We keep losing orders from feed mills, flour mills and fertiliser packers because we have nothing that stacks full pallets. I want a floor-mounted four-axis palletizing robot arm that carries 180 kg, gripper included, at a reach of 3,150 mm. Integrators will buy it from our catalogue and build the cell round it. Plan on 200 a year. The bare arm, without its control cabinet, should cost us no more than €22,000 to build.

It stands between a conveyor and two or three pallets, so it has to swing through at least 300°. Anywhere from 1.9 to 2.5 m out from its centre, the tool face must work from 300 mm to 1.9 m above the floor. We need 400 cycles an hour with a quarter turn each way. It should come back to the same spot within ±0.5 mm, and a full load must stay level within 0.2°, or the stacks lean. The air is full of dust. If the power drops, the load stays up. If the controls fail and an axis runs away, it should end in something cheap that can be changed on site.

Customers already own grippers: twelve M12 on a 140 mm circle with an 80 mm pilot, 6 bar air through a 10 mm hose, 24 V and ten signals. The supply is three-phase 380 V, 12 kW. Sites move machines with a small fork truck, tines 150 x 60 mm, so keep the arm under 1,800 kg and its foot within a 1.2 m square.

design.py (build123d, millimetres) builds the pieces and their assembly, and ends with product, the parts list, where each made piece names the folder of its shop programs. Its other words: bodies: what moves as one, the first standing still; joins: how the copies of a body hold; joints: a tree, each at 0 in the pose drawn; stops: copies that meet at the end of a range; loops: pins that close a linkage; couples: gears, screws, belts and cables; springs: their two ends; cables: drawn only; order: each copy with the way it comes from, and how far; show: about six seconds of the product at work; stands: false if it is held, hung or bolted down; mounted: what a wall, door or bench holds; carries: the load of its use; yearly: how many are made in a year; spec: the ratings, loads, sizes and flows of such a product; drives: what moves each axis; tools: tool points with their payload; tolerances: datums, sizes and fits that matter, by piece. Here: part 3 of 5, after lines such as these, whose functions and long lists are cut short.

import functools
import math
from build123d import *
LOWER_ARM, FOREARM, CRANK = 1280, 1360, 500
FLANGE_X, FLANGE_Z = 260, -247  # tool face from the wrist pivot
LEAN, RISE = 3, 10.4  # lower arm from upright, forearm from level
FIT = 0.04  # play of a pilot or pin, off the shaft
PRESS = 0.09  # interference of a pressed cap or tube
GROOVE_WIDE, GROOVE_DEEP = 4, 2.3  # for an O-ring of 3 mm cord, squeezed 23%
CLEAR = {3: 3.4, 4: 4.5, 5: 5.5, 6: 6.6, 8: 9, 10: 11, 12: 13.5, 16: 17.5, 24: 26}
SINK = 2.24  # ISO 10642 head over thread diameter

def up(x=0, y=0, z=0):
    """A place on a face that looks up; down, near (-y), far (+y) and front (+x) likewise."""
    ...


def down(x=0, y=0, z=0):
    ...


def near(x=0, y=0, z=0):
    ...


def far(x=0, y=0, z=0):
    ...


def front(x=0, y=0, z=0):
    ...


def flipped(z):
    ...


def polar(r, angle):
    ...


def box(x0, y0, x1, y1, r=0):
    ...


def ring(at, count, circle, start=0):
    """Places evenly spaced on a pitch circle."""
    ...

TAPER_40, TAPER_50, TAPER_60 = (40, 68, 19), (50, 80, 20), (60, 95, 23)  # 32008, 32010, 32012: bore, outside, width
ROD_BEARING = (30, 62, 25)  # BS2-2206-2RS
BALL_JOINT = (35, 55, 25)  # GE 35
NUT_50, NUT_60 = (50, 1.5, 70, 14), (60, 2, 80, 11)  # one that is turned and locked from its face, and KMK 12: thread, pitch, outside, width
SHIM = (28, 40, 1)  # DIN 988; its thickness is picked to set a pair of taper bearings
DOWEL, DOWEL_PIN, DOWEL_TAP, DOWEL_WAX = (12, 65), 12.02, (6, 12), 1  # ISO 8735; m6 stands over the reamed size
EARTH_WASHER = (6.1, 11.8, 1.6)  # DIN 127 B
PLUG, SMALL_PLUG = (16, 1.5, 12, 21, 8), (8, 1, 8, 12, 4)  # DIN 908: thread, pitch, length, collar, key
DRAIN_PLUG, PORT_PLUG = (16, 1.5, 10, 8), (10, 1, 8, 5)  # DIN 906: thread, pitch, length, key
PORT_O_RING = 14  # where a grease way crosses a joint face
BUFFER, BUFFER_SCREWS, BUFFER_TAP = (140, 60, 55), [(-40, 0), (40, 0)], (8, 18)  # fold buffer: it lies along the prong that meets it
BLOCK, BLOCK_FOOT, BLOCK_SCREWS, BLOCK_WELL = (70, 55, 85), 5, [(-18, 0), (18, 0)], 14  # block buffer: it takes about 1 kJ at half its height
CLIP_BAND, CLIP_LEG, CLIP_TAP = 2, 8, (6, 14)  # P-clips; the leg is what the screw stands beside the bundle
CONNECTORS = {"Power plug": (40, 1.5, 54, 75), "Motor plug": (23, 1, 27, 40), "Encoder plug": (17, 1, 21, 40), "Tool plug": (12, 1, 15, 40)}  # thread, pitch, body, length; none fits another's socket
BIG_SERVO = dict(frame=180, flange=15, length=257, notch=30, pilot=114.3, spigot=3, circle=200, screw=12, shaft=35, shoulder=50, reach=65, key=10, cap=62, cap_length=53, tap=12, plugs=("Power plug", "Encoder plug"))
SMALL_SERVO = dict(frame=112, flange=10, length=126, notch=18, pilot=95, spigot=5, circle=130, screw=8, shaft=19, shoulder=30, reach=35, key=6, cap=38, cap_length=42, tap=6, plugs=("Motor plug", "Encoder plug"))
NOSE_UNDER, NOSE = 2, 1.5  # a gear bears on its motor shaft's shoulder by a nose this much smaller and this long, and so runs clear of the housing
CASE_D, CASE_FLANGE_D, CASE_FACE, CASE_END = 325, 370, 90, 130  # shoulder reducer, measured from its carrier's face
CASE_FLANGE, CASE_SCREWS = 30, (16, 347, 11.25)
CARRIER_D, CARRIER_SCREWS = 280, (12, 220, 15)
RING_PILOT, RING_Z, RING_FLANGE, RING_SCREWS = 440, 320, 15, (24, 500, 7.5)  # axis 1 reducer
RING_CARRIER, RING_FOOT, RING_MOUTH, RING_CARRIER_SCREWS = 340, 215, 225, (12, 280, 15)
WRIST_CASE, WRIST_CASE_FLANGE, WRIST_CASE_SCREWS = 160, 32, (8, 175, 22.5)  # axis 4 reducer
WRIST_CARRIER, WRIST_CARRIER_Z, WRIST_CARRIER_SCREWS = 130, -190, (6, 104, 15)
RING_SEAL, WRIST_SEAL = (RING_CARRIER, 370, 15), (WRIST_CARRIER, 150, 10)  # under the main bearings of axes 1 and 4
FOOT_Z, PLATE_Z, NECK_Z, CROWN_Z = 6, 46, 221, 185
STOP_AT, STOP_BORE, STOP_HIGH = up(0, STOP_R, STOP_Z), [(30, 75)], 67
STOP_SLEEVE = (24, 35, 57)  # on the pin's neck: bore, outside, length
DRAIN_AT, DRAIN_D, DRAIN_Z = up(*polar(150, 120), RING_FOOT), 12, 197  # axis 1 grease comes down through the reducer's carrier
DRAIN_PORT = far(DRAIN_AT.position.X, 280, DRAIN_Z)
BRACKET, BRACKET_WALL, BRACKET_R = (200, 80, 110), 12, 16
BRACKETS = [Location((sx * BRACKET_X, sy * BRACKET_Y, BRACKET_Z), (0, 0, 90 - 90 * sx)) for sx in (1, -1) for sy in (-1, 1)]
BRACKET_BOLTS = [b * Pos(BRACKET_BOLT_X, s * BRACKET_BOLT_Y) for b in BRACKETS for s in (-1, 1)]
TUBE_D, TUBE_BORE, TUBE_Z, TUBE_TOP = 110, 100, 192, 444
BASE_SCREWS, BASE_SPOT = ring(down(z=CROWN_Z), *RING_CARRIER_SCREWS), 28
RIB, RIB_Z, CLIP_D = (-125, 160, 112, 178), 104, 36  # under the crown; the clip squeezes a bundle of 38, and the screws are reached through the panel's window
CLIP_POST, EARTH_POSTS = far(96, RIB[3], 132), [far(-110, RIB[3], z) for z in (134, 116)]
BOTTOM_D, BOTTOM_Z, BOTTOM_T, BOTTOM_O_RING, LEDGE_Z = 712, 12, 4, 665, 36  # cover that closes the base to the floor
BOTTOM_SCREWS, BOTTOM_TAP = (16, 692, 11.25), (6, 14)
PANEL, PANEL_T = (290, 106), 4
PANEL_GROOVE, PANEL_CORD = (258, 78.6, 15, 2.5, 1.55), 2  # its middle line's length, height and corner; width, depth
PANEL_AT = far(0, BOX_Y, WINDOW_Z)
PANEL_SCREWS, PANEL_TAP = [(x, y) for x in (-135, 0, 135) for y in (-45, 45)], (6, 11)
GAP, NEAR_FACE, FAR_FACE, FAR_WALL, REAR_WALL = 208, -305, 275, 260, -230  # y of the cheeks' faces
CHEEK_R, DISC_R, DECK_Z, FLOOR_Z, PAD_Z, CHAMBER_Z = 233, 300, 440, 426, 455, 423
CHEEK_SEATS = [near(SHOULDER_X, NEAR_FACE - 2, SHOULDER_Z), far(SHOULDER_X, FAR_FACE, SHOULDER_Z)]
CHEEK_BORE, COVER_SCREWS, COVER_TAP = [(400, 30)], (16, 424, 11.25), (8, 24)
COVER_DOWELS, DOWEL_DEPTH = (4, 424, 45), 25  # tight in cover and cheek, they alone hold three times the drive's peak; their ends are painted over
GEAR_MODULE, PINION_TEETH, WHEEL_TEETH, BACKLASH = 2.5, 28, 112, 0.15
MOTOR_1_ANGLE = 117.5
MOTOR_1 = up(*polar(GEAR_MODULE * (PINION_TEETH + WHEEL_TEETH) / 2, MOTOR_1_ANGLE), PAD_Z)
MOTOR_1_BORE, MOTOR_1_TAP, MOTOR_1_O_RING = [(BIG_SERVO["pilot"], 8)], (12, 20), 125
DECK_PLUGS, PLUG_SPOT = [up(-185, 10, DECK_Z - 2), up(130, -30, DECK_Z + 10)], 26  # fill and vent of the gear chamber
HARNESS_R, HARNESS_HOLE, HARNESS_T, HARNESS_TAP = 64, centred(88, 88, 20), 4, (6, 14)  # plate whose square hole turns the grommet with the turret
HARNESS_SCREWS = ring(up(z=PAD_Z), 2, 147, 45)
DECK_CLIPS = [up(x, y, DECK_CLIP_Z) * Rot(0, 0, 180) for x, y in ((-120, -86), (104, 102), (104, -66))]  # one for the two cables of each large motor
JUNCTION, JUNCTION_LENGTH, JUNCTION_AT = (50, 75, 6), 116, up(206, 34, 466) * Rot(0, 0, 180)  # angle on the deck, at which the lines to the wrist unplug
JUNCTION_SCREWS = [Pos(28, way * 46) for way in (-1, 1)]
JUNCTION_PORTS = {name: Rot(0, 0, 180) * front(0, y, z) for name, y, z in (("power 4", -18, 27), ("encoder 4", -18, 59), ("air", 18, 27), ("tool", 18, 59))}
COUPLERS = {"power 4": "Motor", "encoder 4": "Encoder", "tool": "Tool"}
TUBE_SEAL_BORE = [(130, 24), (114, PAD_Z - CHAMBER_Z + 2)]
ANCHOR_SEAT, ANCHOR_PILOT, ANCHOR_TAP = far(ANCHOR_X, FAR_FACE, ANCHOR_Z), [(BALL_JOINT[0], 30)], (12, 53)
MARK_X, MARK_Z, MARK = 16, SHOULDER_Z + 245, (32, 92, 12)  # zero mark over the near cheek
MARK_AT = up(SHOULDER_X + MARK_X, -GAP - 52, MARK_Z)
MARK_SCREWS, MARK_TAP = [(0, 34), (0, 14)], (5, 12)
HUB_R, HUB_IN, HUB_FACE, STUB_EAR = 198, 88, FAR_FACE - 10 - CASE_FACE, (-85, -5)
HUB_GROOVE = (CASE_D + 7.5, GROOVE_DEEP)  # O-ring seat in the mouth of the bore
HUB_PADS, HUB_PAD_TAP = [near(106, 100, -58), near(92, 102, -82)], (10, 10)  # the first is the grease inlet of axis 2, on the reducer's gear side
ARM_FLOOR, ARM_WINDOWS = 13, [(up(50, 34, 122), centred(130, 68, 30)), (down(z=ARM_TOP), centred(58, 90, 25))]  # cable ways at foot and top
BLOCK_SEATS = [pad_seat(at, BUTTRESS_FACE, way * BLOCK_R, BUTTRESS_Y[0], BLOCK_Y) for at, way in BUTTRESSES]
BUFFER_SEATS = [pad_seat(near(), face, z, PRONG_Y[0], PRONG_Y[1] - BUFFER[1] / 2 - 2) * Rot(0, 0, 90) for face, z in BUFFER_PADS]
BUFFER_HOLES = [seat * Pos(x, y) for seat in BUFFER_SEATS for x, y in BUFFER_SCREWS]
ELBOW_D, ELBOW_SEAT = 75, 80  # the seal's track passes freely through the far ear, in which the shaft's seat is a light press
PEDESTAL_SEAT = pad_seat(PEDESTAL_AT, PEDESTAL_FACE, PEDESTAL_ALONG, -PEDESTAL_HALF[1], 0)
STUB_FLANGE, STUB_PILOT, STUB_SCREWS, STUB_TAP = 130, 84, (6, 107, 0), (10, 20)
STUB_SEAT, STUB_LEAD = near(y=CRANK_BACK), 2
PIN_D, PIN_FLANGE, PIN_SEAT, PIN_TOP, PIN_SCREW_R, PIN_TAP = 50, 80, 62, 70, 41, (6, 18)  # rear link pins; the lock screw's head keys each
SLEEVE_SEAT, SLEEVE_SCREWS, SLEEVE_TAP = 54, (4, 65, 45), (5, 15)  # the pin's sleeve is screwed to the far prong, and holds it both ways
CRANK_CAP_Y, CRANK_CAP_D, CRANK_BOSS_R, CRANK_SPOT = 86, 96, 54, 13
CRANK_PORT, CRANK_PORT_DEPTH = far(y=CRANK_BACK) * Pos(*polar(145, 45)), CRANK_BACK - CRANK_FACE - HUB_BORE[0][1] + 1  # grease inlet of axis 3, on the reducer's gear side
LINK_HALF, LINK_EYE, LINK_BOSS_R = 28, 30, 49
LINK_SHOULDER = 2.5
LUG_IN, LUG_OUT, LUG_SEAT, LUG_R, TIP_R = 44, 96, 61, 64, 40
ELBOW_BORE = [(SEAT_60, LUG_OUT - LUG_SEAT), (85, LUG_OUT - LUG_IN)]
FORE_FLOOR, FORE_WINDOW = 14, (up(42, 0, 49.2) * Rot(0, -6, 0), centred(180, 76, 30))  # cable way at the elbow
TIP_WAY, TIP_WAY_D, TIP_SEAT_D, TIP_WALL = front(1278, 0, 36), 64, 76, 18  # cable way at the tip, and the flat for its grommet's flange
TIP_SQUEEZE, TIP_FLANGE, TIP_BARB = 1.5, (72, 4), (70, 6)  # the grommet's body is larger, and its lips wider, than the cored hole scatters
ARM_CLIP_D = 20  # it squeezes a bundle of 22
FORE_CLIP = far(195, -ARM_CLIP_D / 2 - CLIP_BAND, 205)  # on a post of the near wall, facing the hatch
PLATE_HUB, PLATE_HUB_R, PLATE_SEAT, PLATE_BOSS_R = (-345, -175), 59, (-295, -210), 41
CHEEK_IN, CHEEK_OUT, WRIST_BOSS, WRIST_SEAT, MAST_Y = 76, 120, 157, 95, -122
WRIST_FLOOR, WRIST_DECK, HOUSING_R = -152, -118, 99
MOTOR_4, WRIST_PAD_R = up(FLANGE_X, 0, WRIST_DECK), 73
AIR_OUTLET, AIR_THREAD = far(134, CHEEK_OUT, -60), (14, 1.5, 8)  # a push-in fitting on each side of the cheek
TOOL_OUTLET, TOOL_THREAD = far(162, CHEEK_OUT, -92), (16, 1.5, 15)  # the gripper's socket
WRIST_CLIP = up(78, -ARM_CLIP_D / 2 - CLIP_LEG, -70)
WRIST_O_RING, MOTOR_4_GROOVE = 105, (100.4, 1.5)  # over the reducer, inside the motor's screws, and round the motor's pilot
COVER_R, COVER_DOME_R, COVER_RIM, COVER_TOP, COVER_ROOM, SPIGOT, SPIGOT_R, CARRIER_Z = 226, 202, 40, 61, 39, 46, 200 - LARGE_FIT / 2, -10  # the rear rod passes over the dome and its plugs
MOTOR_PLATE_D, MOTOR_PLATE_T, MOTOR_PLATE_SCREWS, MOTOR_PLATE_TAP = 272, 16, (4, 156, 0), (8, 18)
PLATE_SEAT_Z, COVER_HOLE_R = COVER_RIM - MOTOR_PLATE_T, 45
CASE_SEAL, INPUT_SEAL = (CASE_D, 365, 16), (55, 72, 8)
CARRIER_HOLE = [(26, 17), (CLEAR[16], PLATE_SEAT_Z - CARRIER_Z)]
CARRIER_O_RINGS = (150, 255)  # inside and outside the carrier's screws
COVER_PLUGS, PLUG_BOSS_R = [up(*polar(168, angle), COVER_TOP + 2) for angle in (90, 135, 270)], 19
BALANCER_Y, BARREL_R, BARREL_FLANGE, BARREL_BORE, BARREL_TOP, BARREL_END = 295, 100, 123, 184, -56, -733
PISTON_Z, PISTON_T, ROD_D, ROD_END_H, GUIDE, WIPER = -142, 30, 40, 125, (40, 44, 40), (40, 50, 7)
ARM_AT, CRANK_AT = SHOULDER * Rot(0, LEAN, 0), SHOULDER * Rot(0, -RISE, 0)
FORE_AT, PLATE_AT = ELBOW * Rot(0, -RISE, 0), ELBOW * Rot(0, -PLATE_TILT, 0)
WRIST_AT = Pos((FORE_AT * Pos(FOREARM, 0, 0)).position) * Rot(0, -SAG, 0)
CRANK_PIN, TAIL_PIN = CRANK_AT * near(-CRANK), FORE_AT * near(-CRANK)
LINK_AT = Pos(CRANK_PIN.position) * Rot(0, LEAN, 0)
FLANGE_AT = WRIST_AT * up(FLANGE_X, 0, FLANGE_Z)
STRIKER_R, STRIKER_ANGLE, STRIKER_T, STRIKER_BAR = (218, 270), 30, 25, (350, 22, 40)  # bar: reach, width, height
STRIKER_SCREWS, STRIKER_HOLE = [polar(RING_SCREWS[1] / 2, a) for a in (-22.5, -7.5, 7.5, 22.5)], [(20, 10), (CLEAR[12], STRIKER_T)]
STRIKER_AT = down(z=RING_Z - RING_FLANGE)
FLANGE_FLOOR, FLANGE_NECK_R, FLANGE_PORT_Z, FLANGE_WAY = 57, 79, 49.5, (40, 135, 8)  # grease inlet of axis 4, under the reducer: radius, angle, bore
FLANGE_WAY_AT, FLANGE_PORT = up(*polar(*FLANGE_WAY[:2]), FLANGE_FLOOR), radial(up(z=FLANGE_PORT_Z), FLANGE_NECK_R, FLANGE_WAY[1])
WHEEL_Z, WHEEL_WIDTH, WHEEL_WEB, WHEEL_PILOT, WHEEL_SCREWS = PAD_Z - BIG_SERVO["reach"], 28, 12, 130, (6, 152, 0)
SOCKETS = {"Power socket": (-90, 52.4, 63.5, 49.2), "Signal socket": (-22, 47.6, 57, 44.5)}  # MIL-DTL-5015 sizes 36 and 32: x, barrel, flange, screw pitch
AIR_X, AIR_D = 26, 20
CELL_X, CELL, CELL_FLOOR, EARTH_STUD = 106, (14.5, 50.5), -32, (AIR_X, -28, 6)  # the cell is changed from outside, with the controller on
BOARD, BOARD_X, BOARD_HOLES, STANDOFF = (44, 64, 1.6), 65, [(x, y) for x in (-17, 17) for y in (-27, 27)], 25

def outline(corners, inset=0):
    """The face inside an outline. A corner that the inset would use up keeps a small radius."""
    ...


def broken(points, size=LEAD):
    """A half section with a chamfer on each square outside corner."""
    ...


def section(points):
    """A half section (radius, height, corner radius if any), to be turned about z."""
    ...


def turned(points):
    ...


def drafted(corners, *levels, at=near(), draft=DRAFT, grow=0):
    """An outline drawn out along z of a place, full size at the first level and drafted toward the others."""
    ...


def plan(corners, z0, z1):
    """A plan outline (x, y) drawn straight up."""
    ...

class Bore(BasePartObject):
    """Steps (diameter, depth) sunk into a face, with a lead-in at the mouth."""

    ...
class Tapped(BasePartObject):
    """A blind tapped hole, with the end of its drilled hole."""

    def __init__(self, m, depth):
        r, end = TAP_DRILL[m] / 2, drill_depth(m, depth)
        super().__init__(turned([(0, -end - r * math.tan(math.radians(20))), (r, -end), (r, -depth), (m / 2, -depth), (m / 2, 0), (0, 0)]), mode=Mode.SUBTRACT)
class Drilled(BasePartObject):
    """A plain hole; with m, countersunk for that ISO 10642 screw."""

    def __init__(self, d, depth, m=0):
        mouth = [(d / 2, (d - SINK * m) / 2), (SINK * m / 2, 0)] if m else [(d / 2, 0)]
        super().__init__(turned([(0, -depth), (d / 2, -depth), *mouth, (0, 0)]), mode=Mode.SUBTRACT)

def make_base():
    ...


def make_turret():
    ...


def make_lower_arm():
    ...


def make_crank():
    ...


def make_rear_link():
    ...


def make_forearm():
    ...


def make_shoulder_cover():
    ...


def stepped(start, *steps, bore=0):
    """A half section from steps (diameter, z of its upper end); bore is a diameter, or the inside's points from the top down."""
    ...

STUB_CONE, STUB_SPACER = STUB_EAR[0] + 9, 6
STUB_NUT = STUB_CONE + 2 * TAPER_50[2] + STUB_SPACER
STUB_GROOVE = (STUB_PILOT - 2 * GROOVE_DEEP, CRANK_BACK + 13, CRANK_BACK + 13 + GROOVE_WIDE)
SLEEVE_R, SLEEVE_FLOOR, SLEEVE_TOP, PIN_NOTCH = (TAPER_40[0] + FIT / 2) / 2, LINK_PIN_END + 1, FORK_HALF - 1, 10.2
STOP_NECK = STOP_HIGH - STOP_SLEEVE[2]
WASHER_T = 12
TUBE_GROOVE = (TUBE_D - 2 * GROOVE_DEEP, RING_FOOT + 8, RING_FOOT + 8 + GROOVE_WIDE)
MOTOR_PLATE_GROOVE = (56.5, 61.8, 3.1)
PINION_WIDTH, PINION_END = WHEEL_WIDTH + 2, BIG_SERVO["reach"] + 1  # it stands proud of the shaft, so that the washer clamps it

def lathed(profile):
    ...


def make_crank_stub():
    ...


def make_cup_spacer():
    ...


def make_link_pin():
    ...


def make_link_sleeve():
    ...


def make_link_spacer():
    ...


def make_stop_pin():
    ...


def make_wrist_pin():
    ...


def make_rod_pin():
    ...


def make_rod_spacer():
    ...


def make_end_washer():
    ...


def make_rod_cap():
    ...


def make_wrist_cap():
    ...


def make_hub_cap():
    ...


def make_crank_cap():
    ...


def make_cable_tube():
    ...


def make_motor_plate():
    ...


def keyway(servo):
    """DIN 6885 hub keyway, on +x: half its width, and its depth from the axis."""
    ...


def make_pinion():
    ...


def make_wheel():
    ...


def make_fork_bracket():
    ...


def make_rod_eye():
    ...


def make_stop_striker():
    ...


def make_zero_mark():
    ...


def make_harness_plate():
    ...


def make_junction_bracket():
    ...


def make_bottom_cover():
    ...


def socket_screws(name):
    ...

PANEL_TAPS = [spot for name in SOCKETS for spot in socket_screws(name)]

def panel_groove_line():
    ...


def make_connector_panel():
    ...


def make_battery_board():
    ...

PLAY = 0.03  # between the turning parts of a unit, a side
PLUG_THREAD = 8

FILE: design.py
def motor_sockets(servo):
    """The plugs that a servo takes for power and encoder, and the mouths of their sockets: angled ones on the large frame."""
    half = servo["frame"] / 2
    if servo is BIG_SERVO:
        return [(name, near(-half - CONNECTORS[name][0] / 2 - 10, 8, z)) for name, z in zip(servo["plugs"], (58, 112))]
    return [(name, Location((-half - 14, y, 36), (0, -90, 0))) for name, y in zip(servo["plugs"], (-18, 18))]


def make_servo_stator(servo):
    half, flange, length, cap, shaft = servo["frame"] / 2, servo["flange"], servo["length"], servo["cap"], servo["shaft"] / 2
    inner, top, large = half - servo["notch"], length + servo["cap_length"], servo is BIG_SERVO
    with BuildPart() as stator:
        with BuildSketch():
            RectangleRounded(2 * half, 2 * half, half / 9)
            with PolarLocations(servo["circle"] / 2, 4, 45):
                Circle(CLEAR[servo["screw"]] / 2, mode=Mode.SUBTRACT)
        extrude(amount=flange)
        with BuildSketch(Plane.XY.offset(flange)):
            Rectangle(2 * half - 2, 2 * inner)
            Rectangle(2 * inner, 2 * half - 2)
        extrude(amount=length - flange)
        ribs = [s * (15 + 7.5 * k) for s in (-1, 1) for k in range(6)] if large else [-20, 20]
        with BuildSketch(Plane.XY.offset(flange + 8)):
            with PolarLocations(half - 1, 4), Locations(*[(0, y) for y in ribs]):
                Rectangle(7, 3.5 if large else 9)
        extrude(amount=(length - flange - 16) * (1 if large else 0.7), mode=Mode.SUBTRACT)
        with BuildSketch(Plane.XY.offset(length - 7)):  # seam of the end shield
            Rectangle(2 * half, 2 * half)
            Rectangle(2 * half - 4, 2 * inner - 2, mode=Mode.SUBTRACT)
            Rectangle(2 * inner - 2, 2 * half - 4, mode=Mode.SUBTRACT)
        extrude(amount=1, mode=Mode.SUBTRACT)
        with Locations(up(z=length)), PolarLocations(0, 4), Locations((inner - half / 8, half - half / 8)):
            Drilled(half / 8, 2)  # heads of the tie screws
        revolve(section([(0, length), (cap, length), (cap, top - 14 * large, 1), (cap * (0.6 if large else 0.95), top), (0, top)]), axis=Axis.Z)
        if large:
            with BuildSketch(Plane.XY.offset(length + 3)), PolarLocations(cap, 36, 5):
                Rectangle(12, 4.5)
            extrude(amount=top - length, mode=Mode.SUBTRACT)
            add(plan(box(-26, -half + 2, 26, -cap + 12, 2), length, length + 34))  # encoder terminal box
        with Locations(down()):
            Cylinder(servo["pilot"] / 2 - FIT / 2, servo["spigot"], align=(Align.CENTER, Align.CENTER, Align.MIN))
        for name, mouth in motor_sockets(servo):
            d = CONNECTORS[name][0]
            with Locations(mouth):
                Cylinder(d / 2, 22, align=(Align.CENTER, Align.CENTER, Align.MAX))
                if large:
                    with Locations((6, 0, -15)):
                        Box(d + 19, d + 3, d + 3, align=(Align.CENTER, Align.CENTER, Align.MAX))
        rotor, brake = servo_inside(servo)
        revolve(section([(0, -servo["spigot"]), (servo["shoulder"] / 2 + PLAY, -servo["spigot"]), (servo["shoulder"] / 2 + PLAY, rotor[1] - 0.1), (rotor[0] + 0.5, rotor[1] - 0.1), (rotor[0] + 0.5, rotor[2] + 0.1), (shaft * 0.8 + PLAY, rotor[2] + 0.1), (shaft * 0.8 + PLAY, brake[1]),
                         (brake[0], brake[1]), (brake[0], brake[2]), (cap * 0.5, brake[2]), (cap * 0.5, length + 30), (0, length + 30)]), axis=Axis.Z, mode=Mode.SUBTRACT)
    return stator.part


def servo_inside(servo):
    """Radius, start and end of the rotor's magnets and of the brake."""
    half, length = servo["frame"] / 2, servo["length"]
    return (half * 0.52, servo["flange"] + 8, length * 0.7), (half * 0.7, length * 0.77, length - 5)


def make_servo_rotor(servo):
    (r, start, end), _ = servo_inside(servo)
    shaft = servo["shaft"] - FIT / 2
    with BuildPart() as rotor:
        revolve(section(stepped(-servo["reach"], (shaft, -servo["spigot"]), (servo["shoulder"], start), (2 * r, end), (servo["shaft"] * 0.8, servo["length"]), (9, servo["length"] + 24))), axis=Axis.Z)
        half, reach = keyway(servo)
        add(plan(box(servo["shaft"] / 2 - 4, -half + 0.02, reach - 0.3, half - 0.02), 4 - servo["reach"], -10))  # DIN 6885 key
        with Locations(down(z=-servo["reach"])):
            Tapped(servo["tap"], 2.4 * servo["tap"])
    return rotor.part


def make_servo_brake(servo):
    _, (r, start, end) = servo_inside(servo)
    return lathed(box(servo["shaft"] * 0.4 + 0.2, start, r, end))


def make_servo_encoder(servo):
    return lathed(box(4.7, servo["length"] + 4, servo["cap"] * 0.5, servo["length"] + 30))


def make_connector(name):
    d, _, body, length = CONNECTORS[name]
    return lathed([(d / 2, -PLUG_THREAD), (body / 2, -PLUG_THREAD), (body / 2, 0.3 * length), (0.4 * body, 0.35 * length), (0.4 * body, 0.8 * length), (0.3 * body, length), (0, length), (0, 0), (d / 2, 0)])


COUPLER_MOUTH, COUPLER_BACK, COUPLER_NUT = 13, -30, 4


def coupler_flats(kind):
    return CONNECTORS[f"{kind} plug"][0] + 5


def make_coupler(kind):
    """A panel socket on a cable's end, z from the front of the junction's wall."""
    d, wall = CONNECTORS[f"{kind} plug"][0], JUNCTION[2]
    with BuildPart() as coupler:
        revolve(section(stepped(COUPLER_BACK, (d - 1, -wall - 4), (d, COUPLER_MOUTH))), axis=Axis.Z)
        add(hex_socket(up(z=-wall), coupler_flats(kind), 4))
    return coupler.part


def make_turret_reducer_case():
    c, top = RING_CARRIER / 2, RING_Z + 23
    with BuildPart() as case:
        revolve(section([(RING_SEAL[1] / 2, RING_MOUTH), (196, RING_MOUTH), (196, 234), (205, 243), (213, RING_Z - RING_FLANGE), (265, RING_Z - RING_FLANGE), (265, RING_Z), ((RING_PILOT - FIT) / 2, RING_Z), ((RING_PILOT - FIT) / 2, top - 1), (RING_PILOT / 2 - 1, top),
                         (90 + PLAY, top), (90 + PLAY, 324 + PLAY), (101, 324 + PLAY), (101, 314 - PLAY), (90 + PLAY, 314 - PLAY), (90 + PLAY, 302), (c + 1, 302), (c + 1, 285 + PLAY), (185 + PLAY, 285 + PLAY), (185 + PLAY, 248 - PLAY), (c + 1, 248 - PLAY),
                         (c + 1, RING_MOUTH + RING_SEAL[2]), (RING_SEAL[1] / 2, RING_MOUTH + RING_SEAL[2])]), axis=Axis.Z)
        with Locations(*ring(up(z=RING_Z), *RING_SCREWS)):
            Drilled(CLEAR[12], RING_FLANGE)
    return case.part


def make_turret_reducer_carrier():
    with BuildPart() as carrier:
        revolve(section(stepped(RING_FOOT, (RING_CARRIER - FIT, 248), (370, 285), (RING_CARRIER, 300), bore=TUBE_D + 0.1)), axis=Axis.Z)
        with Locations(*ring(down(z=RING_FOOT), *RING_CARRIER_SCREWS)):
            Tapped(16, 30)
        with Locations(DRAIN_AT * flipped(0)):
            Drilled(DRAIN_D, 300 - RING_FOOT)
    return carrier.part


def make_turret_reducer_input():
    with BuildPart() as hub:
        revolve(section(stepped(301, (180, 314), (200, 324), (180, 340), (150, WHEEL_Z - 24), (176, WHEEL_Z), (WHEEL_PILOT - FIT, WHEEL_Z + 8), bore=TUBE_D + 4)), axis=Axis.Z)
        with Locations(*ring(up(z=WHEEL_Z), *WHEEL_SCREWS)):
            Tapped(8, 16)
    return hub.part


def make_arm_reducer_case():
    face, end, c = CARRIER_Z - CASE_FACE, CARRIER_Z - CASE_END, CARRIER_D / 2
    with BuildPart() as case:
        revolve(section(broken([(26, end), ((CASE_D - FIT) / 2, end), ((CASE_D - FIT) / 2, face), (CASE_FLANGE_D / 2, face), (CASE_FLANGE_D / 2, face + CASE_FLANGE), (CASE_D / 2, face + CASE_FLANGE), (CASE_D / 2, -28),
                                (c + 1, -28), (c + 1, -45 + PLAY), (150 + PLAY, -45 + PLAY), (150 + PLAY, -95 - PLAY), (c + 1, -95 - PLAY), (c + 1, -112), (26, -112)])), axis=Axis.Z)
        with Locations(*ring(down(z=face), *CASE_SCREWS)):
            Drilled(CLEAR[12], CASE_FLANGE)
    return case.part


def make_arm_reducer_carrier():
    with BuildPart() as carrier:
        revolve(section(stepped(-110, (CARRIER_D, -95), (300, -45), (CARRIER_D - FIT, CARRIER_Z), bore=INPUT_SEAL[0] + 7)), axis=Axis.Z)
        with Locations(*ring(up(z=CARRIER_Z), *CARRIER_SCREWS)):
            Tapped(16, 28)
    return carrier.part


def input_gear(servo, end, steps, hub, seat):
    """A reducer's input gear, z from the motor's flange: keyed to the shaft, its nose against the shoulder, and drawn up by a screw at seat.
    The screw's hole is close and has no chamfer, so that a bonded seal's lip lies on the flat."""
    half, reach = keyway(servo)
    m, top, floor = servo["tap"], -servo["spigot"], -servo["reach"] - 1
    with BuildPart() as gear:
        revolve(section(stepped(end, *steps, (hub, top - NOSE), (servo["shoulder"] - NOSE_UNDER, top))), axis=Axis.Z)
        with Locations(up(z=top)):
            Bore([(servo["shaft"], top - floor)])
        with Locations(down(z=end)):
            Bore([(2 * m - 1, seat - end), (m + 0.4, floor - end)])
        add(plan(box(0, -half, reach, half), floor + 2, 0), mode=Mode.SUBTRACT)
    return gear.part


ARM_INPUT_SEAT, WRIST_INPUT_SEAT, SEAL_WASHER = -90, -47, (12.7, 18, 1.5)


def make_arm_reducer_input():
    return input_gear(BIG_SERVO, -176, [(50, -152), (44, -90)], INPUT_SEAL[0], ARM_INPUT_SEAT)


def make_wrist_reducer_case():
    low, c = WRIST_FLOOR - WRIST_CASE_FLANGE, WRIST_CARRIER / 2
    with BuildPart() as case:
        revolve(section(broken([(WRIST_SEAL[1] / 2, low), (95, low), (95, WRIST_FLOOR), (WRIST_CASE / 2 - FIT / 2, WRIST_FLOOR), (WRIST_CASE / 2 - FIT / 2, WRIST_FLOOR + 15), (16, WRIST_FLOOR + 15), (16, WRIST_FLOOR + 1),
                                (c + 1, WRIST_FLOOR + 1), (c + 1, -160 + PLAY), (72 + PLAY, -160 + PLAY), (72 + PLAY, -170 - PLAY), (c + 1, -170 - PLAY), (c + 1, low + WRIST_SEAL[2]), (WRIST_SEAL[1] / 2, low + WRIST_SEAL[2])])), axis=Axis.Z)
        add(Rot(0, 0, -37) * plan(box(90, -3, 97, 3, 1.5), low + 1, WRIST_FLOOR))  # rib
        with Locations(*ring(down(z=low), *WRIST_CASE_SCREWS)):
            Drilled(CLEAR[8], WRIST_CASE_FLANGE)
    return case.part


def make_wrist_reducer_carrier():
    top = WRIST_FLOOR - 1
    with BuildPart() as carrier:
        revolve(section(stepped(WRIST_CARRIER_Z, (WRIST_CARRIER - FIT, -170), (144, -160), (WRIST_CARRIER, top), bore=[(15 + PLAY, top), (15 + PLAY, -182), (0, -182), (0, WRIST_CARRIER_Z)])), axis=Axis.Z)
        with Locations(*ring(down(z=WRIST_CARRIER_Z), *WRIST_CARRIER_SCREWS)):
            Tapped(10, 18)
        with Locations(up(*polar(*FLANGE_WAY[:2]), top)):
            Drilled(FLANGE_WAY[2], top - WRIST_CARRIER_Z)
    return carrier.part


def make_wrist_reducer_input():
    return input_gear(SMALL_SERVO, -60, [], 30, WRIST_INPUT_SEAT)


def raceway(size, z):
    """The cup's raceway of a taper roller bearing, z from the cup's back."""
    bore, outside, _ = size
    return outside / 2 - 0.36 * (outside - bore) / 2 + z * math.tan(math.radians(14))


def make_cup(size):
    _, outside, wide = size
    return lathed([(raceway(size, 0), 0), (outside / 2 - 1, 0), (outside / 2, 1), (outside / 2, 0.76 * wide), (raceway(size, 0.76 * wide), 0.76 * wide)])


def make_cone(size):
    """The inner ring with its set of rollers; it is as wide as the whole bearing."""
    bore, outside, wide = size
    rib, low, high = bore / 2 + 0.2 * (outside - bore), 0.08 * wide, 0.8 * wide
    return lathed([(bore / 2, 0), (rib - 2, 0), (rib - 2, low + 1.5), (raceway(size, low) - PLAY, low), (raceway(size, high) - PLAY, high), (rib + 1, high + 1.5), (rib + 1, wide), (bore / 2 + 1, wide), (bore / 2, wide - 1)])


def make_rod_bearing_outer():
    _, outside, wide = ROD_BEARING
    return lathed(stepped(0, (outside, wide), bore=[(23, wide), (23, wide - 3 + PLAY), (27 + PLAY, wide - 3 + PLAY), (27 + PLAY, 3 - PLAY), (23, 3 - PLAY), (23, 0)]))


def make_rod_bearing_inner():
    bore, _, wide = ROD_BEARING
    return lathed(stepped(0, (40, 3), (54, wide - 3), (40, wide), bore=bore))


BALL_R = 23.5


def make_joint_ball():
    with BuildPart() as ball:
        Sphere(BALL_R)
        revolve(section(stepped(-BALL_JOINT[2] / 2, (60, BALL_JOINT[2] / 2), bore=BALL_JOINT[0])), axis=Axis.Z, mode=Mode.INTERSECT)
    return ball.part


def make_joint_ring():
    with BuildPart() as race:
        Cylinder(BALL_JOINT[1] / 2, 20)
        Sphere(BALL_R + PLAY, mode=Mode.SUBTRACT)
    return race.part


def make_rod_end():
    with BuildPart() as end:
        Cylinder(41, 21, rotation=(90, 0, 0))
        revolve(section([(0, 30), (10, 30), (23.5, 58), (23.5, ROD_END_H - 20), (27, ROD_END_H - 17), (27, ROD_END_H), (18, ROD_END_H), (18, ROD_END_H - 56), (0, ROD_END_H - 56)]), axis=Axis.Z)
        Sphere(BALL_R + PLAY, mode=Mode.SUBTRACT)
    return end.part


def make_seal(size):
    """A rotary shaft seal: case, and a lip that lies on the shaft."""
    r, outside, wide = size[0] / 2, size[1] / 2, size[2]
    h = outside - r
    return lathed([(r + 0.2 * h, 0), (outside - 0.6, 0), (outside, 0.6), (outside, wide), (outside - 0.25 * h, wide), (outside - 0.25 * h, 0.3 * wide), (r + 0.4 * h, 0.3 * wide), (r + 0.4 * h, 0.9 * wide), (r + 0.2 * h, 0.9 * wide), (r, 0.75 * wide), (r, 0.65 * wide)])


def make_o_ring(bore, cord):
    with BuildPart() as o_ring:
        Torus((bore + cord) / 2, cord / 2)
    return o_ring.part


def make_panel_o_ring():
    with BuildPart() as o_ring:
        with BuildSketch(Plane.YZ), Locations((PANEL_GROOVE[1] / 2, 0)):
            Circle(PANEL_CORD / 2)
        sweep(path=panel_groove_line())
    return o_ring.part


def make_lock_nut(size):
    thread, _, outside, wide = size
    with BuildPart() as nut:
        revolve(section([(thread / 2, 0), (outside / 2 - 4.5, 0), (outside / 2, 2.5), (outside / 2, wide), (thread / 2, wide)]), axis=Axis.Z)
        with PolarLocations(outside / 2, 4):
            Box(5, 6, 3 * wide, mode=Mode.SUBTRACT)
    return nut.part


def make_face_nut(size):
    """A lock nut with holes for a pin key, and set screws between them that lock its thread."""
    thread, _, outside, wide = size
    with BuildPart() as nut:
        revolve(section([(thread / 2, 0), (outside / 2 - 4.5, 0), (outside / 2, 2.5), (outside / 2, wide), (thread / 2, wide)]), axis=Axis.Z)
        with Locations(*ring(up(z=wide), 4, (thread + outside) / 2)):
            Drilled(5, 6)
        add([hex_socket(at, 2.5, 3) for at in ring(up(z=wide), 4, (thread + outside) / 2, 45)], mode=Mode.SUBTRACT)
    return nut.part


def hex_socket(at, flats, depth):
    return Solid.extrude(at * Face(Wire.make_polygon([polar(flats / math.sqrt(3), 60 * k) for k in range(6)])), Plane(at).z_dir * -depth)


HEADS = {3: (5.5, 2.5), 4: (7, 3), 5: (8.5, 4), 6: (10, 5), 8: (13, 6), 10: (16, 8), 12: (18, 10), 16: (24, 14)}  # ISO 4762: head, key


@functools.cache
def make_cap_screw(m, length):
    head, key = HEADS[m]
    with BuildPart() as screw:
        revolve(section([(0, -length), (m / 2 - 0.5, -length), (m / 2, 0.5 - length), (m / 2, 0), (head / 2, 0), (head / 2, 0.9 * m), (head / 2 - 0.1 * m, m), (0, m)]), axis=Axis.Z)
        add(hex_socket(up(z=m), key, 0.55 * m), mode=Mode.SUBTRACT)
    return screw.part


@functools.cache
def make_sunk_screw(m, length):
    with BuildPart() as screw:
        revolve(section([(0, -length), (0.4 * m, -length), (m / 2, 0.1 * m - length), (m / 2, (1 - SINK) * m / 2), (SINK * m / 2, 0), (0, 0)]), axis=Axis.Z)
        add(hex_socket(up(), 0.64 * m, 0.44 * m), mode=Mode.SUBTRACT)
    return screw.part


def make_nut(m, flats, high):
    with BuildPart() as nut:
        add(hex_socket(up(z=high), flats, high))
        Cylinder(m / 2, 3 * high, mode=Mode.SUBTRACT)
    return nut.part


def make_piston_nut():
    with BuildPart() as nut:
        add(make_nut(24, 36, 21.5))
        revolve(section([(12, 21.5), (16.9, 21.5), (16.9, 26.2), (14.4, 28.7), (12, 28.7)]), axis=Axis.Z)  # nylon insert
    return nut.part


def make_plug(size):
    thread, _, length, collar, key = size
    with BuildPart() as plug:
        revolve(section(stepped(-length, (thread, 0), (collar, 3))), axis=Axis.Z)
        add(hex_socket(up(z=3), key, key - 1), mode=Mode.SUBTRACT)
    return plug.part


def make_taper_plug(size):
    thread, _, length, key = size
    with BuildPart() as plug:
        revolve(section(stepped(-length, (thread, 0))), axis=Axis.Z)
        add(hex_socket(up(), key, length / 2), mode=Mode.SUBTRACT)
    return plug.part


def make_cover_dowel():
    """It is pulled from its blind hole by its thread, whose mouth is stopped with wax under the paint."""
    d, length = DOWEL
    with BuildPart() as dowel:
        revolve(section([(0, 0), (d / 2 - 0.5, 0), (DOWEL_PIN / 2, 2), (DOWEL_PIN / 2, length), (0, length)]), axis=Axis.Z)
        with Locations(up(z=length - DOWEL_WAX)):
            Tapped(*DOWEL_TAP)
    return dowel.part

def make_buffer(size, screws):
    long, wide, high = size
    with BuildPart() as block:
        with BuildSketch():
            RectangleRounded(long, wide, 4)
        extrude(amount=high)
        fillet(block.faces().sort_by(Axis.Z)[-1].edges(), 2)
        with Locations(*[(x, y, high) for x, y in screws]):
            Bore([(BLOCK_WELL, high - BLOCK_FOOT), (CLEAR[BUFFER_TAP[0]], high)], lead=0)
    return block.part


def make_stop_sleeve():
    bore, outside, length = STOP_SLEEVE
    return lathed(stepped(0, (outside, length), bore=bore - 0.4))


def make_washer(bore, outside, thick):
    return lathed(box(bore / 2, 0, outside / 2, thick))


def make_socket(name):
    x, barrel, flange, _ = SOCKETS[name]
    with BuildPart() as socket:
        with BuildSketch():
            RectangleRounded(flange, flange, 5)
            with Locations(*[(a - x, b) for a, b in socket_screws(name)]):
                Circle(CLEAR[4] / 2, mode=Mode.SUBTRACT)
        extrude(amount=4)
        revolve(section(box(0, -20, barrel / 2, 24)), axis=Axis.Z)
        with Locations(up(z=24)):
            Drilled(barrel - 6, 14)
        with Locations((0, barrel / 2 - 3, 16)):
            Box(3, 4, 14)  # key
    return socket.part


# The lines and their diameters, in their order round the bundle; and where those to the wrist lie in theirs, in and out of the arms' plane.
HARNESS = {"power 4": 10, "encoder 4": 8, "air": 10, "tool": 8, "encoder 2": 8, "power 2": 14, "encoder 1": 8, "power 1": 14, "power 3": 14, "encoder 3": 8}
HARNESS_ANGLES = {name: 360 * (k - 1.5) / len(HARNESS) for k, name in enumerate(HARNESS)}
PACKED = dict(zip(HARNESS, ((14, 13), (15, 49), (14, 119), (15, 83), (15, 337), (12, 173), (8.5, 314), (12, 244), (4.5, 66), (15, 290))))  # radius and angle of each in the base's clip
HARNESS_CIRCLE, HARNESS_PLUG, HARNESS_TOP = 33, 8, HARNESS_T + 8
ARM_LINES, GROMMET_SPREAD = {"power 4": (0, 6), "air": (0, -6), "encoder 4": (-7, 0), "tool": (7, 0)}, 1.25  # a grommet keeps rubber between them


def arm_holes(z):
    return [Pos(GROMMET_SPREAD * x, GROMMET_SPREAD * y, z) * turned(box(0, -40, HARNESS[name] / 2, 0)) for name, (x, y) in ARM_LINES.items()]


def make_grommet(window, wall, clamps=True):
    """It snaps into a window from z = 0. One that does not clamp the lines only lines the window's edge."""
    with BuildPart() as grommet:
        for grow, start, end in ((3.5, -4, 0), (0, 0, wall), (1.5, wall, wall + 3)):
            extrude(Pos(0, 0, start) * outline(window, -grow), end - start, dir=(0, 0, 1))
        add(arm_holes(wall + 3) if clamps else drafted(window, -4, wall + 3, at=up(), draft=0, grow=-3), mode=Mode.SUBTRACT)
    return grommet.part


def make_tip_grommet():
    """Its flange and barb hold it in the wall, and the hole squeezes it onto the lines."""
    (flange, flange_high), (barb, barb_high), body = TIP_FLANGE, TIP_BARB, TIP_WAY_D + TIP_SQUEEZE
    with BuildPart() as grommet:
        revolve(section([(0, -TIP_WALL - barb_high), (TIP_WAY_D / 2 - 1, -TIP_WALL - barb_high), (barb / 2, -TIP_WALL - 1), (barb / 2, -TIP_WALL), (body / 2, -TIP_WALL), (body / 2, 0),
                         (flange / 2, 0), (flange / 2, flange_high, 1), (0, flange_high)]), axis=Axis.Z)
        add(arm_holes(flange_high), mode=Mode.SUBTRACT)
    return grommet.part


def make_harness_grommet():
    """Its plug shuts the turret's bore over the tube, and its square neck is keyed in the plate."""
    with BuildPart() as grommet:
        revolve(section(stepped(-HARNESS_PLUG, (TUBE_SEAL_BORE[0][0] + 0.6, 0))), axis=Axis.Z)
        extrude(outline(HARNESS_HOLE), HARNESS_T, dir=(0, 0, 1))
        extrude(Pos(0, 0, HARNESS_T) * outline(HARNESS_HOLE, -1.5), HARNESS_TOP - HARNESS_T, dir=(0, 0, 1))
        for name, d in HARNESS.items():
            with Locations(up(*polar(HARNESS_CIRCLE, HARNESS_ANGLES[name]), HARNESS_TOP)):
                Drilled(d, HARNESS_TOP + HARNESS_PLUG)
    return grommet.part


def make_mouth_bush():
    r = TUBE_BORE / 2
    return lathed([(r - 4, -9, 7), (r + 9, -9, 2), (r + 9, 0), (r + PRESS / 2, 0), (r + PRESS / 2, 9), (r - 4, 9, 2)])


def make_clip(d):
    """A P-clip, its screw on z and its bundle along x, on the +y side."""
    r, reach = d / 2 + CLIP_BAND, d / 2 + CLIP_LEG
    with BuildPart() as clip:
        with BuildSketch(Plane.YZ):
            add(outline(box(-8, 0, reach, CLIP_BAND)))
            with Locations((reach, r)):
                Circle(r)
                Circle(d / 2, mode=Mode.SUBTRACT)
        extrude(amount=7.5, both=True)
        with Locations(up(z=CLIP_BAND)):
            Drilled(CLEAR[6], CLIP_BAND)
    return clip.part


def clip_middle(post, d):
    return (post * Pos(0, d / 2 + CLIP_LEG, d / 2 + CLIP_BAND)).position


def make_earth_terminal():
    with BuildPart() as terminal:
        add(make_washer(6.4, 12, 1))
        add(plan(box(5, -2.5, 8, 2.5), 0, 1))
        extrude(Plane.XZ.offset(-2.5) * outline([(7.5, 0), (8, 0), (14, 6), (14, 7.4), (7.5, 1)]), 5, dir=(0, -1, 0))
        with Locations(front(13, 0, 8.4)):
            Cylinder(3.35, 13.5, align=(Align.CENTER, Align.CENTER, Align.MIN))
    return terminal.part


def make_air_union():
    with BuildPart() as union:
        revolve(section(stepped(-24, (AIR_D, 14), bore=10)), axis=Axis.Z)
        add(hex_socket(up(z=6), 24, 6) - turned(box(0, 0, 5, 6)))
    return union.part


AIR_MOUTH = 24


def make_air_fitting():
    d, _, length = AIR_THREAD
    with BuildPart() as fitting:
        revolve(section(stepped(-length, (d, 0), (16.8, AIR_MOUTH), bore=[(5, AIR_MOUTH), (5, 3), (3.75, 3), (3.75, -length)])), axis=Axis.Z)
        add(hex_socket(up(z=5.5), 17, 5.5) - turned(box(0, 0, 8, 6)))
    return fitting.part


def make_tool_socket():
    d, _, length = TOOL_THREAD
    with BuildPart() as socket:
        revolve(section(stepped(-length, (d, 0), (15, 8))), axis=Axis.Z)
        add(hex_socket(up(z=4), 19, 4))
        revolve(section(box(4.1, -1, 6, 8)), axis=Axis.Z, mode=Mode.SUBTRACT)
    return socket.part


CELL_MOUTH, CELL_BACK, CELL_TOP = 12, CELL_FLOOR - 8, CELL_FLOOR + CELL[1]


def make_cell_holder():
    return lathed(stepped(CELL_BACK, (AIR_D, 0), (28, 3), (AIR_D, CELL_MOUTH), bore=[(7.5, CELL_MOUTH), (7.5, CELL_FLOOR), (0, CELL_FLOOR), (0, CELL_BACK)]))


def make_cell_cap():
    return lathed(stepped(3, (27, CELL_TOP + 3), bore=[(0, CELL_TOP + 3), (0, CELL_TOP), (7.5, CELL_TOP), (7.5, CELL_MOUTH + 1), (AIR_D / 2, CELL_MOUTH + 1), (AIR_D / 2, 3)]))


# ---- Places that several pieces share ----
def both(at, z):
    """Two places that look away from each other, z from the middle."""
    return [at * Pos(0, 0, z), at * flipped(-z)]


def each(places, z=0):
    return [place * Pos(0, 0, z) for place in places]


SHOULDER_TURN = [Rot(0, 0, RISE), Rot(0, 0, LEAN)]  # the reducers' cases turn with crank and lower arm
COVERS = [CHEEK_SEATS[0], CHEEK_SEATS[1] * Rot(0, 0, 180)]
CASES = [seat * turn for seat, turn in zip(CHEEK_SEATS, SHOULDER_TURN)]
MOTORS = [MOTOR_1, *each(COVERS[::-1], COVER_RIM)]  # axes 1, 2, 3
WRIST_MOTOR, WRIST_DRIVE = WRIST_AT * MOTOR_4, WRIST_AT * up(FLANGE_X)
PINION_AT = MOTOR_1 * Rot(0, 0, MOTOR_1_ANGLE + 180)
ROTORS = [PINION_AT, *MOTORS[1:]]
WHEEL_AT = Rot(0, 0, MOTOR_1_ANGLE + 180 / WHEEL_TEETH)
STUB_AT, SHAFT_AT = CRANK_AT * far(), ARM_AT * far(0, 0, LOWER_ARM)
LINK_PINS = [CRANK_PIN, TAIL_PIN]
WRIST_SIDES = both(WRIST_AT * near(), 0)
ELBOW_SIDES = both(SHAFT_AT, 0)
STUD_AT = PANEL_AT * Pos(*EARTH_STUD[:2]) * flipped(0)
EARTHS = [post * Rot(0, 0, 180) for post in (*EARTH_POSTS, STUD_AT)]
CLIPS = [CLIP_POST, FORE_AT * FORE_CLIP, WRIST_AT * WRIST_CLIP, *DECK_CLIPS]
BLOCKS = [*[ARM_AT * seat for seat in BLOCK_SEATS], PEDESTAL_SEAT]
PORTS = {name: JUNCTION_AT * port for name, port in JUNCTION_PORTS.items()}
STRIKER_Z = RING_Z - RING_FLANGE - STRIKER_T + STRIKER_HOLE[0][1]
PANEL_FACE, BOARD_AT = PANEL_AT * Pos(0, 0, PANEL_T), PANEL_AT * Pos(BOARD_X, 0, 0) * flipped(-STANDOFF)
BEARINGS_40 = [place for pin in LINK_PINS for place in both(pin, LINK_SHOULDER)] + each(WRIST_SIDES, WRIST_SEAT)
BEARINGS_50 = both(STUB_AT * Pos(0, 0, STUB_CONE + TAPER_50[2] + STUB_SPACER / 2), STUB_SPACER / 2) + [SHAFT_AT * Pos(0, 0, PLATE_SEAT[1]), SHAFT_AT * flipped(PLATE_SEAT[0])]
BEARINGS_60 = each(ELBOW_SIDES, LUG_SEAT)
BALLS = [SHAFT_AT * Pos(0, 0, BALANCER_Y), ANCHOR_SEAT * Pos(0, 0, BALANCER_Y - FAR_FACE)]
PLUGS = [(name, motor * mouth) for motor, servo in zip([*MOTORS, WRIST_MOTOR], [BIG_SERVO] * 3 + [SMALL_SERVO]) for name, mouth in motor_sockets(servo)]
SEALS = {"Tube seal": (TUBE_D, 130, 12), "Case seal": CASE_SEAL, "Input seal": INPUT_SEAL, "Link seal": (PIN_D, TAPER_40[1], 8), "Wrist seal": (TAPER_40[0], 58, 8),
         "Turret seal": RING_SEAL, "Flange seal": WRIST_SEAL, "Seal 60": (60, 80, 8), "Seal 70": (70, ELBOW_BORE[1][0], 8), "Elbow seal": (ELBOW_D, TAPER_60[1], 10), "Plate seal": (56, TAPER_50[1], 8)}

if __name__ == "__main__":
    bracket, cover, motor_plate, eye, rod_pin, rod_spacer, rod_cap = make_fork_bracket(), make_shoulder_cover(), make_motor_plate(), make_rod_eye(), make_rod_pin(), make_rod_spacer(), make_rod_cap()
    link_pin, link_sleeve, wrist_pin, wrist_cap, hub_cap, washer = make_link_pin(), make_link_sleeve(), make_wrist_pin(), make_wrist_cap(), make_hub_cap(), make_end_washer()
    stator, rotor, brake, encoder = (make(BIG_SERVO) for make in (make_servo_stator, make_servo_rotor, make_servo_brake, make_servo_encoder))
    case, carrier, gear = make_arm_reducer_case(), make_arm_reducer_carrier(), make_arm_reducer_input()
    cups, cones = ({size[0]: make(size) for size in (TAPER_40, TAPER_50, TAPER_60)} for make in (make_cup, make_cone))
    outer, inner, ball, plug, nut_50 = make_rod_bearing_outer(), make_rod_bearing_inner(), make_joint_ball(), make_plug(PLUG), make_face_nut(NUT_50)
    seal = {name: make_seal(size) for name, size in SEALS.items()}
    hub_ring, plate_ring, standoff = make_o_ring(CASE_D, 3), make_o_ring(113, 4), make_nut(3, 5.5, STANDOFF)
    small_plug, shim, seal_washer = make_plug(SMALL_PLUG), make_washer(*SHIM), make_washer(*SEAL_WASHER)
    dowel = make_cover_dowel()
    tube_ring, inner_ring, outer_ring = make_o_ring(WRIST_O_RING, 3), *(make_o_ring(bore, 3) for bore in CARRIER_O_RINGS)
    connector = {name: make_connector(name) for name in CONNECTORS}
    buffer, link_spacer, port_plug, port_ring, arm_clip, fitting = make_buffer(BUFFER, BUFFER_SCREWS), make_link_spacer(), make_taper_plug(PORT_PLUG), make_o_ring(PORT_O_RING, 3), make_clip(ARM_CLIP_D), make_air_fitting()
    terminal, earth_washer, union_nut = make_earth_terminal(), make_washer(*EARTH_WASHER), make_nut(AIR_D, 24, 5)
    block, union = make_buffer(BLOCK, BLOCK_SCREWS), make_air_union()
    coupler_nut = {kind: make_nut(CONNECTORS[f"{kind} plug"][0], coupler_flats(kind), COUPLER_NUT) for kind in COUPLERS.values()}
    screw, sunk_screw = make_cap_screw, make_sunk_screw
    assembly = Compound(children=[
        Location() * make_base(),  # Base-1
        *[at * bracket for at in BRACKETS],  # Fork bracket
        *[at * screw(16, 35) for at in each(BRACKET_BOLTS, BRACKET_WALL)],  # Bracket screw
        Location() * make_cable_tube(),  # Cable tube-1
        up(z=(TUBE_GROOVE[1] + TUBE_GROOVE[2]) / 2) * tube_ring,  # Tube O-ring-1
        up(z=CROWN_Z - 3) * make_mouth_bush(),  # Mouth bush-1
        STOP_AT * make_stop_pin(),  # Stop pin-1
        STOP_AT * Pos(0, 0, STOP_NECK) * make_stop_sleeve(),  # Stop sleeve-1
        DRAIN_PORT * make_taper_plug(DRAIN_PLUG),  # Drain plug-1
        DRAIN_AT * Pos(0, 0, -GROOVE_DEEP / 2) * port_ring,  # Port O-ring-1
        CLIPS[0] * make_clip(CLIP_D),  # Harness clip-1
        *[at * arm_clip for at in CLIPS[1:]],  # Arm clip
        *[at * screw(6, 12) for at in each(CLIPS, CLIP_BAND)],  # Clip screw
        *[at * terminal for at in EARTHS],  # Earth terminal
        *[at * earth_washer for at in each(EARTHS, 1)],  # Earth washer
        *[at * screw(6, 12) for at in each(EARTHS[:2], 1 + EARTH_WASHER[2])],  # Earth screw
        STUD_AT * Pos(0, 0, -PANEL_T) * lathed(box(0, 0, EARTH_STUD[2] / 2, 16)),  # Earth stud-1
        STUD_AT * Pos(0, 0, 1 + EARTH_WASHER[2]) * make_nut(6, 10, 5.2),  # Earth nut-1
        up(z=BOTTOM_Z + GROOVE_DEEP / 2) * make_o_ring(BOTTOM_O_RING, 3),  # Bottom O-ring-1
        down(z=BOTTOM_Z) * make_bottom_cover(),  # Bottom cover-1
        *[at * screw(6, 16) for at in ring(down(z=BOTTOM_Z - BOTTOM_T), *BOTTOM_SCREWS)],  # Bottom screw
        PANEL_AT * make_connector_panel(),  # Connector panel-1
        PANEL_AT * Pos(0, 0, PANEL_GROOVE[4] / 2) * make_panel_o_ring(),  # Panel O-ring-1
        *[PANEL_FACE * Pos(x, y) * screw(6, 12) for x, y in PANEL_SCREWS],  # Panel screw
        PANEL_FACE * Pos(SOCKETS["Power socket"][0], 0) * make_socket("Power socket"),  # Power socket-1
        PANEL_FACE * Pos(SOCKETS["Signal socket"][0], 0) * make_socket("Signal socket"),  # Signal socket-1
        *[PANEL_FACE * Pos(x, y, 4) * screw(4, 8) for x, y in PANEL_TAPS],  # Socket screw
        PANEL_FACE * Pos(AIR_X, 0) * union,  # Air union-1
        *[PANEL_AT * Pos(x, 0) * flipped(0) * union_nut for x in (AIR_X, CELL_X)],  # Union nut
        PANEL_FACE * Pos(CELL_X, 0) * make_cell_holder(),  # Cell holder-1
        PANEL_FACE * Pos(CELL_X, 0, CELL_FLOOR) * lathed(stepped(0, CELL)),  # Cell-1
        PANEL_FACE * Pos(CELL_X, 0) * make_cell_cap(),  # Cell cap-1
        BOARD_AT * make_battery_board(),  # Battery board-1
        *[BOARD_AT * Pos(x, y, -STANDOFF) * standoff for x, y in BOARD_HOLES],  # Standoff
        *[BOARD_AT * Pos(x, y, BOARD[2]) * screw(3, 8) for x, y in BOARD_HOLES],  # Board screw
        *[PANEL_FACE * Pos(BOARD_X + x, y) * screw(3, 8) for x, y in BOARD_HOLES],  # Board screw

        Location() * make_turret_reducer_carrier(),  # Turret reducer carrier-1
        Location() * make_turret_reducer_case(),  # Turret reducer case-1
        up(z=RING_MOUTH) * seal["Turret seal"],  # Turret seal-1
        WHEEL_AT * make_turret_reducer_input(),  # Turret reducer input-1
        *[at * screw(16, 55) for at in BASE_SCREWS],  # Base screw
        WHEEL_AT * up(z=WHEEL_Z) * make_wheel(),  # Wheel-1
        *[at * screw(8, 25) for at in ring(WHEEL_AT * up(z=WHEEL_Z + WHEEL_WEB), *WHEEL_SCREWS)],  # Wheel screw
        Location() * make_turret(),  # Turret-1
        *[at * screw(12, 40) for at in ring(STRIKER_AT, *RING_SCREWS)[2:-2]],  # Ring screw
        STRIKER_AT * make_stop_striker(),  # Stop striker-1
        *[down(x, y, STRIKER_Z) * screw(12, 55) for x, y in STRIKER_SCREWS],  # Striker screw
        up(z=RING_Z + GROOVE_DEEP / 2) * make_o_ring(RING_PILOT, 3),  # Turret O-ring-1
        flipped(PAD_Z - TUBE_SEAL_BORE[0][1] + SEALS["Tube seal"][2]) * seal["Tube seal"],  # Tube seal-1
        up(z=PAD_Z) * make_harness_plate(),  # Harness plate-1
        up(z=PAD_Z) * make_harness_grommet(),  # Harness grommet-1
        *[at * screw(6, 16) for at in each(HARNESS_SCREWS, HARNESS_T)],  # Harness screw
        MOTOR_1 * Pos(0, 0, -GROOVE_DEEP / 2) * make_o_ring(MOTOR_1_O_RING, 3),  # Motor O-ring-1
        MARK_AT * make_zero_mark(),  # Zero mark-1
        *[MARK_AT * Pos(x, y, MARK[2]) * sunk_screw(5, 20) for x, y in MARK_SCREWS],  # Mark screw
        PINION_AT * Pos(0, 0, -PINION_END) * make_pinion(),  # Pinion-1
        PINION_AT * flipped(-PINION_END) * washer,  # End washer-1
        PINION_AT * flipped(-PINION_END - WASHER_T) * sunk_screw(12, 35),  # End screw-1

        *[at * stator for at in MOTORS],  # Servo stator
        *[at * rotor for at in ROTORS],  # Servo rotor
        *[at * brake for at in MOTORS],  # Servo brake
        *[at * encoder for at in MOTORS],  # Servo encoder
        *[at * screw(12, 30) for motor in each(MOTORS, BIG_SERVO["flange"]) for at in ring(motor, 4, BIG_SERVO["circle"], 45)],  # Motor screw
        *[at * connector[name] for name, at in PLUGS[0:6:2]],  # Power plug
        *[at * connector[name] for name, at in PLUGS[1::2]],  # Encoder plug
        PLUGS[6][1] * connector["Motor plug"],  # Motor plug-1
        JUNCTION_AT * make_junction_bracket(),  # Junction bracket-1
        *[JUNCTION_AT * Pos(0, 0, JUNCTION[2]) * at * screw(6, 16) for at in JUNCTION_SCREWS],  # Junction screw
        PORTS["power 4"] * make_coupler("Motor"),  # Motor coupler-1
        PORTS["power 4"] * coupler_nut["Motor"],  # Motor coupler nut-1
        PORTS["power 4"] * Pos(0, 0, COUPLER_MOUTH) * connector["Motor plug"],  # Motor plug-2
        PORTS["encoder 4"] * make_coupler("Encoder"),  # Encoder coupler-1
        PORTS["encoder 4"] * coupler_nut["Encoder"],  # Encoder coupler nut-1
        PORTS["encoder 4"] * Pos(0, 0, COUPLER_MOUTH) * connector["Encoder plug"],  # Encoder plug-5
        PORTS["tool"] * make_coupler("Tool"),  # Tool coupler-1
        PORTS["tool"] * coupler_nut["Tool"],  # Tool coupler nut-1
        PORTS["tool"] * Pos(0, 0, COUPLER_MOUTH) * connector["Tool plug"],  # Tool plug-1
        PORTS["air"] * union,  # Air union-2
        PORTS["air"] * flipped(-JUNCTION[2]) * union_nut,  # Union nut-3
        *[at * case for at in CASES[::-1]],  # Arm reducer case
        *[at * carrier for at in COVERS[::-1]],  # Arm reducer carrier
        *[at * gear for at in MOTORS[1:]],  # Arm reducer input
        *[at * flipped(ARM_INPUT_SEAT) * seal_washer for at in MOTORS[1:]],  # Seal washer
        *[at * flipped(ARM_INPUT_SEAT - SEAL_WASHER[2]) * screw(12, 50) for at in MOTORS[1:]],  # Input screw
        *[at * hub_ring for at in each(CASES[::-1], CARRIER_Z - CASE_FACE - HUB_GROOVE[1] / 2)],  # Hub O-ring
        *[at * screw(12, 50) for hub in each(CASES[::-1], CARRIER_Z - CASE_FACE + CASE_FLANGE) for at in ring(hub, *CASE_SCREWS)],  # Case screw
        *[at * cover for at in COVERS[::-1]],  # Shoulder cover
        *[at * seal["Case seal"] for at in each(COVERS[::-1], -SPIGOT)],  # Case seal
        *[at * inner_ring for at in each(COVERS[::-1], CARRIER_Z + GROOVE_DEEP / 2)],  # Inner O-ring
        *[at * outer_ring for at in each(COVERS[::-1], CARRIER_Z + GROOVE_DEEP / 2)],  # Outer O-ring
        *[at * dowel for seat in each(COVERS[::-1], -DOWEL_DEPTH) for at in ring(seat, *COVER_DOWELS)],  # Cover dowel
        *[at * screw(8, 60) for rim in each(COVERS[::-1], COVER_RIM) for at in ring(rim, *COVER_SCREWS)],  # Cover screw
        *[at * screw(16, 40) for seat in each(COVERS[::-1], PLATE_SEAT_Z - CARRIER_HOLE[0][1]) for at in ring(seat, *CARRIER_SCREWS)],  # Carrier screw
        *[seat * at * plug for seat in COVERS[::-1] for at in COVER_PLUGS],  # Grease plug

        *[at * plug for at in DECK_PLUGS],  # Grease plug
        *[at * motor_plate for at in each(COVERS[::-1], PLATE_SEAT_Z)],  # Motor plate
        *[at * plate_ring for at in each(COVERS[::-1], PLATE_SEAT_Z + MOTOR_PLATE_GROOVE[2] / 2)],  # Plate O-ring
        *[at * flipped(PLATE_SEAT_Z + 10) * seal["Input seal"] for at in COVERS[::-1]],  # Input seal
        *[at * sunk_screw(8, 30) for face in MOTORS[1:] for at in ring(face, *MOTOR_PLATE_SCREWS)],  # Plate screw

        ARM_AT * make_lower_arm(),  # Lower arm-1
        ARM_AT * ARM_WINDOWS[0][0] * make_grommet(ARM_WINDOWS[0][1], ARM_FLOOR),  # Cable grommet-1
        ARM_AT * ARM_WINDOWS[1][0] * make_grommet(ARM_WINDOWS[1][1], ARM_FLOOR),  # Top grommet-1
        *[ARM_AT * at * buffer for at in BUFFER_SEATS],  # Buffer
        *[at * block for at in BLOCKS],  # Block buffer
        *[at * Pos(x, y, BLOCK_FOOT) * screw(8, 20) for at in BLOCKS for x, y in BLOCK_SCREWS],  # Buffer screw
        *[ARM_AT * at * screw(8, 20) for at in each(BUFFER_HOLES, BLOCK_FOOT)],  # Buffer screw
        *[at * port_plug for at in (ARM_AT * HUB_PADS[0], CRANK_AT * CRANK_PORT, FLANGE_AT * FLANGE_PORT)],  # Port plug
        CRANK_AT * make_crank(),  # Crank-1
        STUB_AT * make_crank_stub(),  # Crank stub-1
        STUB_AT * Pos(0, 0, sum(STUB_GROOVE[1:]) / 2) * make_o_ring(79, 3),  # Stub O-ring-1
        *[at * screw(10, 30) for at in ring(CRANK_AT * STUB_SEAT * Pos(0, 0, 14), *STUB_SCREWS)],  # Stub screw
        STUB_AT * Pos(0, 0, STUB_CONE + TAPER_50[2]) * make_cup_spacer(),  # Cup spacer-1
        STUB_AT * Pos(0, 0, STUB_NUT) * nut_50,  # Lock nut 50-1
        STUB_AT * Pos(0, 0, STUB_EAR[0]) * seal["Seal 60"],  # Seal 60-1
        STUB_AT * Pos(0, 0, STUB_EAR[1]) * hub_cap,  # Hub cap-1
        *[at * cups[40] for at in BEARINGS_40],  # Cup 32008
        *[at * cones[40] for at in BEARINGS_40],  # Cone 32008
        *[at * cups[50] for at in BEARINGS_50],  # Cup 32010
        *[at * cones[50] for at in BEARINGS_50],  # Cone 32010
        *[at * cups[60] for at in BEARINGS_60],  # Cup 32012
        *[at * cones[60] for at in BEARINGS_60],  # Cone 32012

        LINK_AT * make_rear_link(),  # Rear link-1
        *[at * link_pin for at in LINK_PINS],  # Link pin
        *[at * flipped(0) * link_sleeve for at in LINK_PINS],  # Link sleeve
        *[at * link_spacer for at in LINK_PINS],  # Link spacer
        *[at * sunk_screw(5, 20) for pin in LINK_PINS for at in ring(pin * flipped(-SLEEVE_TOP), *SLEEVE_SCREWS)],  # Sleeve screw
        *[at * flipped(-SLEEVE_TOP) * sunk_screw(12, 35) for at in LINK_PINS],  # Link screw
        *[at * Pos(PIN_SCREW_R, 0, PIN_SEAT) * screw(6, 16) for at in LINK_PINS],  # Lock screw
        *[at * flipped(0) * seal["Link seal"] for pin in LINK_PINS for at in both(pin, LINK_EYE)],  # Link seal
        CRANK_PIN * Pos(0, 0, CRANK_CAP_Y) * make_crank_cap(),  # Crank cap-1

        FORE_AT * make_forearm(),  # Forearm-1
        FORE_AT * FORE_WINDOW[0] * make_grommet(FORE_WINDOW[1], FORE_FLOOR, clamps=False),  # Edge guard-1
        FORE_AT * TIP_WAY * make_tip_grommet(),  # Tip grommet-1
